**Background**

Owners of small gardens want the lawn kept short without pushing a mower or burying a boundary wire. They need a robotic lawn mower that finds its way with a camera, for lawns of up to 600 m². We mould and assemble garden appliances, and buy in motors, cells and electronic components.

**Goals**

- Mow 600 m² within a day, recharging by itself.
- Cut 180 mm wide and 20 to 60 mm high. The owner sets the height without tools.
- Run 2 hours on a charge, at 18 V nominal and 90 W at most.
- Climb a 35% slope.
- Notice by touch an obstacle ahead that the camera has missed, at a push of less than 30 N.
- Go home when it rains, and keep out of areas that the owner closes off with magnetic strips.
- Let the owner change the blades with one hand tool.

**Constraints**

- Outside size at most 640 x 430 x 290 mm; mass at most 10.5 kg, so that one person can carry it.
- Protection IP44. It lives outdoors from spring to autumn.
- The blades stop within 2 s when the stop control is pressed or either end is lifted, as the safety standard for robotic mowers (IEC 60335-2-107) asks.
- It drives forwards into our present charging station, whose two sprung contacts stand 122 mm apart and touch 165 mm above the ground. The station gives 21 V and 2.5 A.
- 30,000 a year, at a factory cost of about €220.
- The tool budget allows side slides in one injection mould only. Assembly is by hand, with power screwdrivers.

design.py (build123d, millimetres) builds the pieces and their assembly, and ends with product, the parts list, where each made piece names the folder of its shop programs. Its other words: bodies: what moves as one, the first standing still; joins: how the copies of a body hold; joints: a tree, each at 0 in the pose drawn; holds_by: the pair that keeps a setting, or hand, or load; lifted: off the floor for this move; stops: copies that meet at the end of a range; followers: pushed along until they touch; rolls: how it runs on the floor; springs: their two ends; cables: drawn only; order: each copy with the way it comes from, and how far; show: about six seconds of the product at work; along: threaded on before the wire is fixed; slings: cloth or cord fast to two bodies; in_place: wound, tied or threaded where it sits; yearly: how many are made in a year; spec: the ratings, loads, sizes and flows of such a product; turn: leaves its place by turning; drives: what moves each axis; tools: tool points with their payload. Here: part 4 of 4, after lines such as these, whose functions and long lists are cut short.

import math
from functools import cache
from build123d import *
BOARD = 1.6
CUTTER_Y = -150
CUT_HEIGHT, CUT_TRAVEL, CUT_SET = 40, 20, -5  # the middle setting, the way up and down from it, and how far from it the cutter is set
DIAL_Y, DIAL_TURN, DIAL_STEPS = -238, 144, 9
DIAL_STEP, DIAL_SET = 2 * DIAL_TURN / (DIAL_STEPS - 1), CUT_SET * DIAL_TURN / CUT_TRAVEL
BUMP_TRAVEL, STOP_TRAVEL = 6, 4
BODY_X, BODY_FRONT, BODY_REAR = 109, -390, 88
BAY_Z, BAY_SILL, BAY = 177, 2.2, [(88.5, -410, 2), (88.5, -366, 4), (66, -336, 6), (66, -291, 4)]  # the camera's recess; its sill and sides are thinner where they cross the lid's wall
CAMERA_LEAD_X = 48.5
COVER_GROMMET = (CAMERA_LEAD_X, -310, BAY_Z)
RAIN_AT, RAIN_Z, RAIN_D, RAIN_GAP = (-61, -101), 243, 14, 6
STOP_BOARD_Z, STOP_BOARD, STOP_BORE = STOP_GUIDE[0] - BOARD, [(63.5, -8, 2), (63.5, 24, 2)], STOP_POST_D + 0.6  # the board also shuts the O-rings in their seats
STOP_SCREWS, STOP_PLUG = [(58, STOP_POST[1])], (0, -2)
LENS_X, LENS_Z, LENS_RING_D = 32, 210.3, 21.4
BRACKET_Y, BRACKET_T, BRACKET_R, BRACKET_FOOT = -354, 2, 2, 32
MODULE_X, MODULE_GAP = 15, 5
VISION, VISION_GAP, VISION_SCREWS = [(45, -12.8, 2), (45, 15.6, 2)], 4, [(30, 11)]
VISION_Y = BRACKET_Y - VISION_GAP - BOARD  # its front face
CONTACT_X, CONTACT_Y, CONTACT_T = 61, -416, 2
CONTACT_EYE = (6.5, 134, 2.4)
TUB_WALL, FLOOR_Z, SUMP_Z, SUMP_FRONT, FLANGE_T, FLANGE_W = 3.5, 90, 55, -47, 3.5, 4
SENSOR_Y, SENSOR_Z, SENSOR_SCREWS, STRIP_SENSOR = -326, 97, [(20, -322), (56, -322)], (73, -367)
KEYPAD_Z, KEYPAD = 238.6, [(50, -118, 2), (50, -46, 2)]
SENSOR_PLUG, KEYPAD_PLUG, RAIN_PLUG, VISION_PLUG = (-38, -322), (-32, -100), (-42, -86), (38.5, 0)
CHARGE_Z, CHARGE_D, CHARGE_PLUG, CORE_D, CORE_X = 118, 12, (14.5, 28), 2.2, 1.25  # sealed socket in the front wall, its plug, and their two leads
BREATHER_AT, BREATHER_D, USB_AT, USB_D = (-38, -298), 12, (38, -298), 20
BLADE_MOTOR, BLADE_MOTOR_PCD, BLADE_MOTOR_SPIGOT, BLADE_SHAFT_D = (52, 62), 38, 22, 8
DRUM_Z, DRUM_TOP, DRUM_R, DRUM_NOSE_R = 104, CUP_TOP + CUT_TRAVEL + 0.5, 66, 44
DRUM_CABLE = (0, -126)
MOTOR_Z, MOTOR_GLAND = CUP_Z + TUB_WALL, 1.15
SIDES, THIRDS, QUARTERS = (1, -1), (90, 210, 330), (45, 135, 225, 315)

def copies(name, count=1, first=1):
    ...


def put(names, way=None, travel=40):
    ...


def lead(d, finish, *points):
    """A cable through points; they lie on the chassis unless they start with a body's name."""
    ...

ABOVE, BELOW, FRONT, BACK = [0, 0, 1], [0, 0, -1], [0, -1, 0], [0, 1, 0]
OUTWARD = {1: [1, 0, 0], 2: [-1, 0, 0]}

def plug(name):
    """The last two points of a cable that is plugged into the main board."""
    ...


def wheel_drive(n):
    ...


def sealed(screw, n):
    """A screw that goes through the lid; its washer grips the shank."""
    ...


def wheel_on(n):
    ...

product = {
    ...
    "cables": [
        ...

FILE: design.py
        lead(5, "black rubber", ("cutter", 0, CUTTER_Y + 14, MOTOR_Z + BLADE_MOTOR[1] + CUT_SET), ("cutter", 0, CUTTER_Y + 11, 139), ("cutter", 0, CUTTER_Y - 7, 162), (0, CUTTER_Y - 1, 185), (*DRUM_CABLE, DRUM_TOP + 1),
             (0, -104, 210), (0, -76, 202), (0, -57, 180), *plug("blade")),
        *(lead(1.2, "white rubber", *((x + 2 * k - 3, y, z) for x, y, z in [(*SENSOR_PLUG, SENSOR_Z + 8), (SENSOR_PLUG[0] - 2, SENSOR_PLUG[1] + 5, SENSOR_Z + 17), (-52, -295, 120), (-78, -240, 114), (-82, -150, 114),
                                                                            (-74, -100, 135), (-59, -80, 162), (-53, -62, 172), *plug("sensor")])) for k in range(4)),
        lead(4.5, "black rubber", *((CAMERA_LEAD_X, y, z) for y, z in ((BRACKET_Y, LENS_Z), (BRACKET_Y + 8, LENS_Z), (-326, LENS_Z - 3), (-312, BAY_Z + 16), (COVER_GROMMET[1], BAY_Z + 2), (COVER_GROMMET[1], BAY_Z - 6))),
             (54, -303, 149), (74, -279, 141), (88, -230, 152), (90, -165, 165), (90, -100, 182), (88, -48, 198), (76, -25, 203), (55, -25, 196), (47, -46, 181), *plug("vision")),
        *(lead(1, "black rubber", *((x, VISION_Y + y, LENS_Z + 1.2 * (k - 1.5)) for x, y in ((CAMERA_LEAD_X, BOARD + VISION_GAP), (CAMERA_LEAD_X, 1.5), (CAMERA_LEAD_X - 1.2, -1.3), (CAMERA_LEAD_X - 4, -2.4), (VISION_PLUG[0] + 2, -2.4)))) for k in range(4)),
        lead(0.4, "#c98a2b rubber", *((-LENS_X - x, VISION_Y - y, LENS_Z) for x, y in ((9, MODULE_GAP - 0.3), (13, MODULE_GAP - 0.2), (15, 2.8), (13, 0.9), (9, 0.9)))),
        lead(4.5, "grey rubber", (*KEYPAD_PLUG, KEYPAD_Z - 6), (-29, -96, 223), (-19, -87, 214), (9, -70, 216), (41, -68, 222), (58, -53, 221), (52, -34, 216), (28, -31, 208), (-8, -36, 200), (-34, -48, 195), (-43, -62, 181), *plug("keypad")),
        lead(4, "grey rubber", (*STOP_PLUG, STOP_BOARD_Z - 6), (-4, -5, 175), (-16, -14, 167), (-39, -20, 173), (-69, -18, 193), (-90, -34, 204), (-98, -64, 202), (-95, -93, 199), (-77, -98, 190), (-66, -77, 178), *plug("stop")),
        *(lead(1.2, "yellow rubber", (RAIN_AT[0], RAIN_AT[1] + side * RAIN_GAP / 2, RAIN_Z - 7), (RAIN_AT[0] + 1, RAIN_AT[1] + side * RAIN_GAP / 2, RAIN_Z - 16), (-58, -96 + side, RAIN_Z - 30), (-48, -88 + side, RAIN_Z - 32),
               (RAIN_PLUG[0], RAIN_PLUG[1] + 0.6 * side, RAIN_Z - 22), (RAIN_PLUG[0], RAIN_PLUG[1] + 0.6 * side, KEYPAD_Z - 6)) for side in SIDES),
        *(lead(CORE_D, colour, (side * CONTACT_X, CONTACT_Y + CONTACT_EYE[0], CONTACT_EYE[1] - 3), (side * (CONTACT_X + 2), CONTACT_Y + 6, 120), (side * 68, -420, 109), (side * 52, -437, 109), (side * 22, -444, 114), (side * 6, -439, 117),
               *((side * CORE_X, BODY_FRONT - CHARGE_PLUG[1] - y, CHARGE_Z - 0.5) for y in (9, 3))) for side, colour in ((1, "red rubber"), (-1, "black rubber"))),
        *(lead(CORE_D, colour, *((x, y, z + side * CORE_X) for x, y, z in ((0, BODY_FRONT + 10, CHARGE_Z), (-3, -374.5, CHARGE_Z), (-12, -370.5, CHARGE_Z), (-45, -360, 124), (-80, -325, 128), (-91, -265, 132), (-92, -150, 140), (-89, -105, 158))),
               (-83 - side * CORE_X, -78, 171), *((x - side * CORE_X, y, z) for x, y, z in plug("charge"))) for side, colour in ((1, "red rubber"), (-1, "black rubber"))),
        lead(3.5, "black rubber", (*USB_AT, FLOOR_Z + 22), (USB_AT[0] + 5, USB_AT[1] + 5, FLOOR_Z + 29), (67, -271, 131), (76, -200, 134), (78, -130, 147), (70, -96, 175), (64, -76, 175), *plug("usb"))],
    "order": [
        put("Tub-1"), put(["Caster bush-1", "Breather seal-1", "USB seal-1"], BELOW), put(["Breather-1", "USB socket-1"], BELOW), put(["Breather nut-1", "USB nut-1"], ABOVE), put("USB plug-1", BELOW),
        put(["Caster bush-2", *copies("Guide rod", 2)], ABOVE), put("Bellows-1", BELOW, 80), put("Charging seal-1", FRONT, 15), put("Charging socket-1", FRONT, 20), put("Charging nut-1", BACK, 7),
        *wheel_drive(1), *wheel_drive(2), put("Switch seal-1", BELOW), put(["Main switch-1", "Switch knob-1"], BELOW), put("Switch nut-1", ABOVE),
        put("Detent spring-1", ABOVE), put("Detent ball-1", ABOVE), put("Height cam-1", ABOVE),
        {"group": "cutter", "steps": [put("Motor cup-1"), put("Blade motor seal-1", ABOVE, 120), put(["Blade motor-1", "Blade rotor-1"], ABOVE, 140), put(copies("Blade motor washer", 4), BELOW), put(copies("Blade motor screw", 4), BELOW), put("Blade hub-1", BELOW), put("Set screw-1", OUTWARD[1], 10),
                                      put("Hub washer-1", BELOW), put("Hub screw-1", BELOW)]},
        put("@cutter", ABOVE, 170), put("Height guide-1", ABOVE, 140), put(copies("Guide screw", 4), ABOVE),
        {"group": "caster", "steps": [put("Caster stem-1"), put("Stem collar-1", ABOVE, 70), put("Stem collar-2", OUTWARD[2], 70),
                                      {"group": "caster wheel", "steps": [put("Caster half-1"), put("Caster half-2", OUTWARD[2])]}, put("@caster wheel", OUTWARD[2], 70),
                                      *(put(name, OUTWARD[2]) for name in ("Axle washer-1", "Axle retainer-1")), *(put(name, ABOVE, 60) for name in ("Lift magnet-1", "Thrust washer-1"))]},
        put("@caster", BELOW, 80), put("Stem retainer-1", ABOVE), put("Tower cap-1", ABOVE),
        put(["Sensor board-1", "Main board-1"], ABOVE, 60), put([*copies("Sensor board screw", 4), *copies("Main board screw", 4)], ABOVE), put("Perimeter seal-1", ABOVE, 110),
        {"group": "cover", "steps": [
            put("Shell-1"), put(["Cover grommet-1", "Keypad gasket-1"], ABOVE), put(copies("Stop seal", 2), BELOW), put("Stop board-1", BELOW, 60), put(copies("Stop board screw", 2), BELOW),
            *(step for n in (1, 2) for step in ({"group": f"contact {n}", "steps": [put(f"Charging contact-{n}"), put(f"Contact holder-{n}", BELOW, 50)]}, put(f"@contact {n}", BELOW, 80))),
            put(copies("Holder screw", 4), BELOW), put(["Right arch-1", "Left arch-1"], ABOVE, 100), put(copies("Arch screw", 8), BELOW), put(["Right trim-1", "Left trim-1"], ABOVE, 100), put(copies("Trim screw", 2, 3), BELOW),
            *(step for n in (1, 2, 5, 6) for step in sealed(f"Trim screw-{n}", n)),
            {"group": "camera", "steps": [put("Camera bracket-1"), put(copies("Standoff", 4), BACK), put("Bracket grommet-1", BACK, 15), put("Camera gasket-1", FRONT),
                                          {"group": "vision", "steps": [put("Vision board-1"), put("Vision processor-1", BACK), put("Thermal pad-1", BACK)]}, put("@vision", FRONT), put(copies("Vision screw", 2), FRONT),
                                          put("Stereo camera-1", FRONT), put(copies("Camera screw", 2), FRONT)]},
            put("@camera", ABOVE, 70), put(copies("Bracket screw", 2), ABOVE),
            {"group": "bezel", "steps": [put("Camera bezel-1"), put(copies("Lens ring", 2), FRONT), put("Window rim-1", FRONT), put("Window-1", FRONT), put(copies("Lens seal", 2), BACK)]}, put("@bezel", FRONT, 60), put(copies("Bezel screw", 3), FRONT),
            put("Keypad board-1", ABOVE), put(copies("Keypad screw", 4), ABOVE), put(copies("Stop spring", 2), ABOVE),
            {"group": "stop", "steps": [put("Stop button-1"), put(copies("Stop pin", 2), BELOW)]}, put("@stop", ABOVE, 80),
            {"group": "yoke", "steps": [put("Stop yoke-1"), put(copies("Stop magnet", 2), ABOVE)]}, put("@yoke", BELOW), put(copies("Stop retainer", 2), BELOW), put("Dial seal-1", ABOVE), put("Dial-1", ABOVE),
            {"group": "top", "steps": [put("Top panel-1"), put(["Keypad film-1", *copies("Rain electrode", 2)], ABOVE)]}, put("@top", ABOVE, 60), put(copies("Panel screw", 4, 2), BELOW), *sealed("Panel screw-1", 3), *sealed("Panel screw-6", 4)]},
        put("@cover", ABOVE, 150), put(copies("Cover screw", 14), BELOW), put("Charging plug-1", FRONT, 12),
        {"group": "bumper", "steps": [put("Bumper-1"), put([*copies("Bumper magnet", 2), *copies("Bumper spring", 2)], ABOVE)]}, put("@bumper", BELOW, 110), put(copies("Bumper washer", 4), BELOW), put(copies("Bumper screw", 4), BELOW),
        {"put": ["Cup tie-1"], "in_place": "tied"}, put("Blade guard-1", BELOW, 60), put(copies("Guard screw", 3), BELOW),
        {"group": "disc", "steps": [put("Blade disc-1"), put(copies("Blade insert", 3), BELOW)]}, put("@disc", BELOW), put(copies("Disc screw", 3), BELOW),
        *wheel_on(1), *wheel_on(2),
        {"group": "battery", "steps": [put("Battery-1"), put(["Battery pad-1", "Battery plug-1"], ABOVE)]}, put("@battery", BELOW, 90), put("Hatch gasket-1", BELOW), put("Battery hatch-1", BELOW), put(copies("Hatch screw", 6), BELOW),
        put(copies("Blade", 3), BELOW), put(copies("Blade screw", 3), BELOW)],
    "show": [{"move": {"dial": DIAL_TURN - DIAL_SET}, "seconds": 1}, {"move": {"dial": -2 * DIAL_STEP}, "seconds": 1},
             {"move": {"roll": 660, "disc": -3600}, "seconds": 2.5, "steady": True}, {"move": {"bumper": BUMP_TRAVEL}, "seconds": 0.3},
             {"move": {"bumper": 0, "roll": 400, "disc": -5040, "caster.turn": 180}, "seconds": 1.2}, {"move": {"stop button": STOP_TRAVEL, "disc": -5400}, "seconds": 0.4}, {"move": {"stop button": 0}, "seconds": 0.3}],
    "spec": {"size": [390, 570, 260], "grams": 9300, "volts": 18, "watts": 90, "ip": 44, "run_hours": 2}}
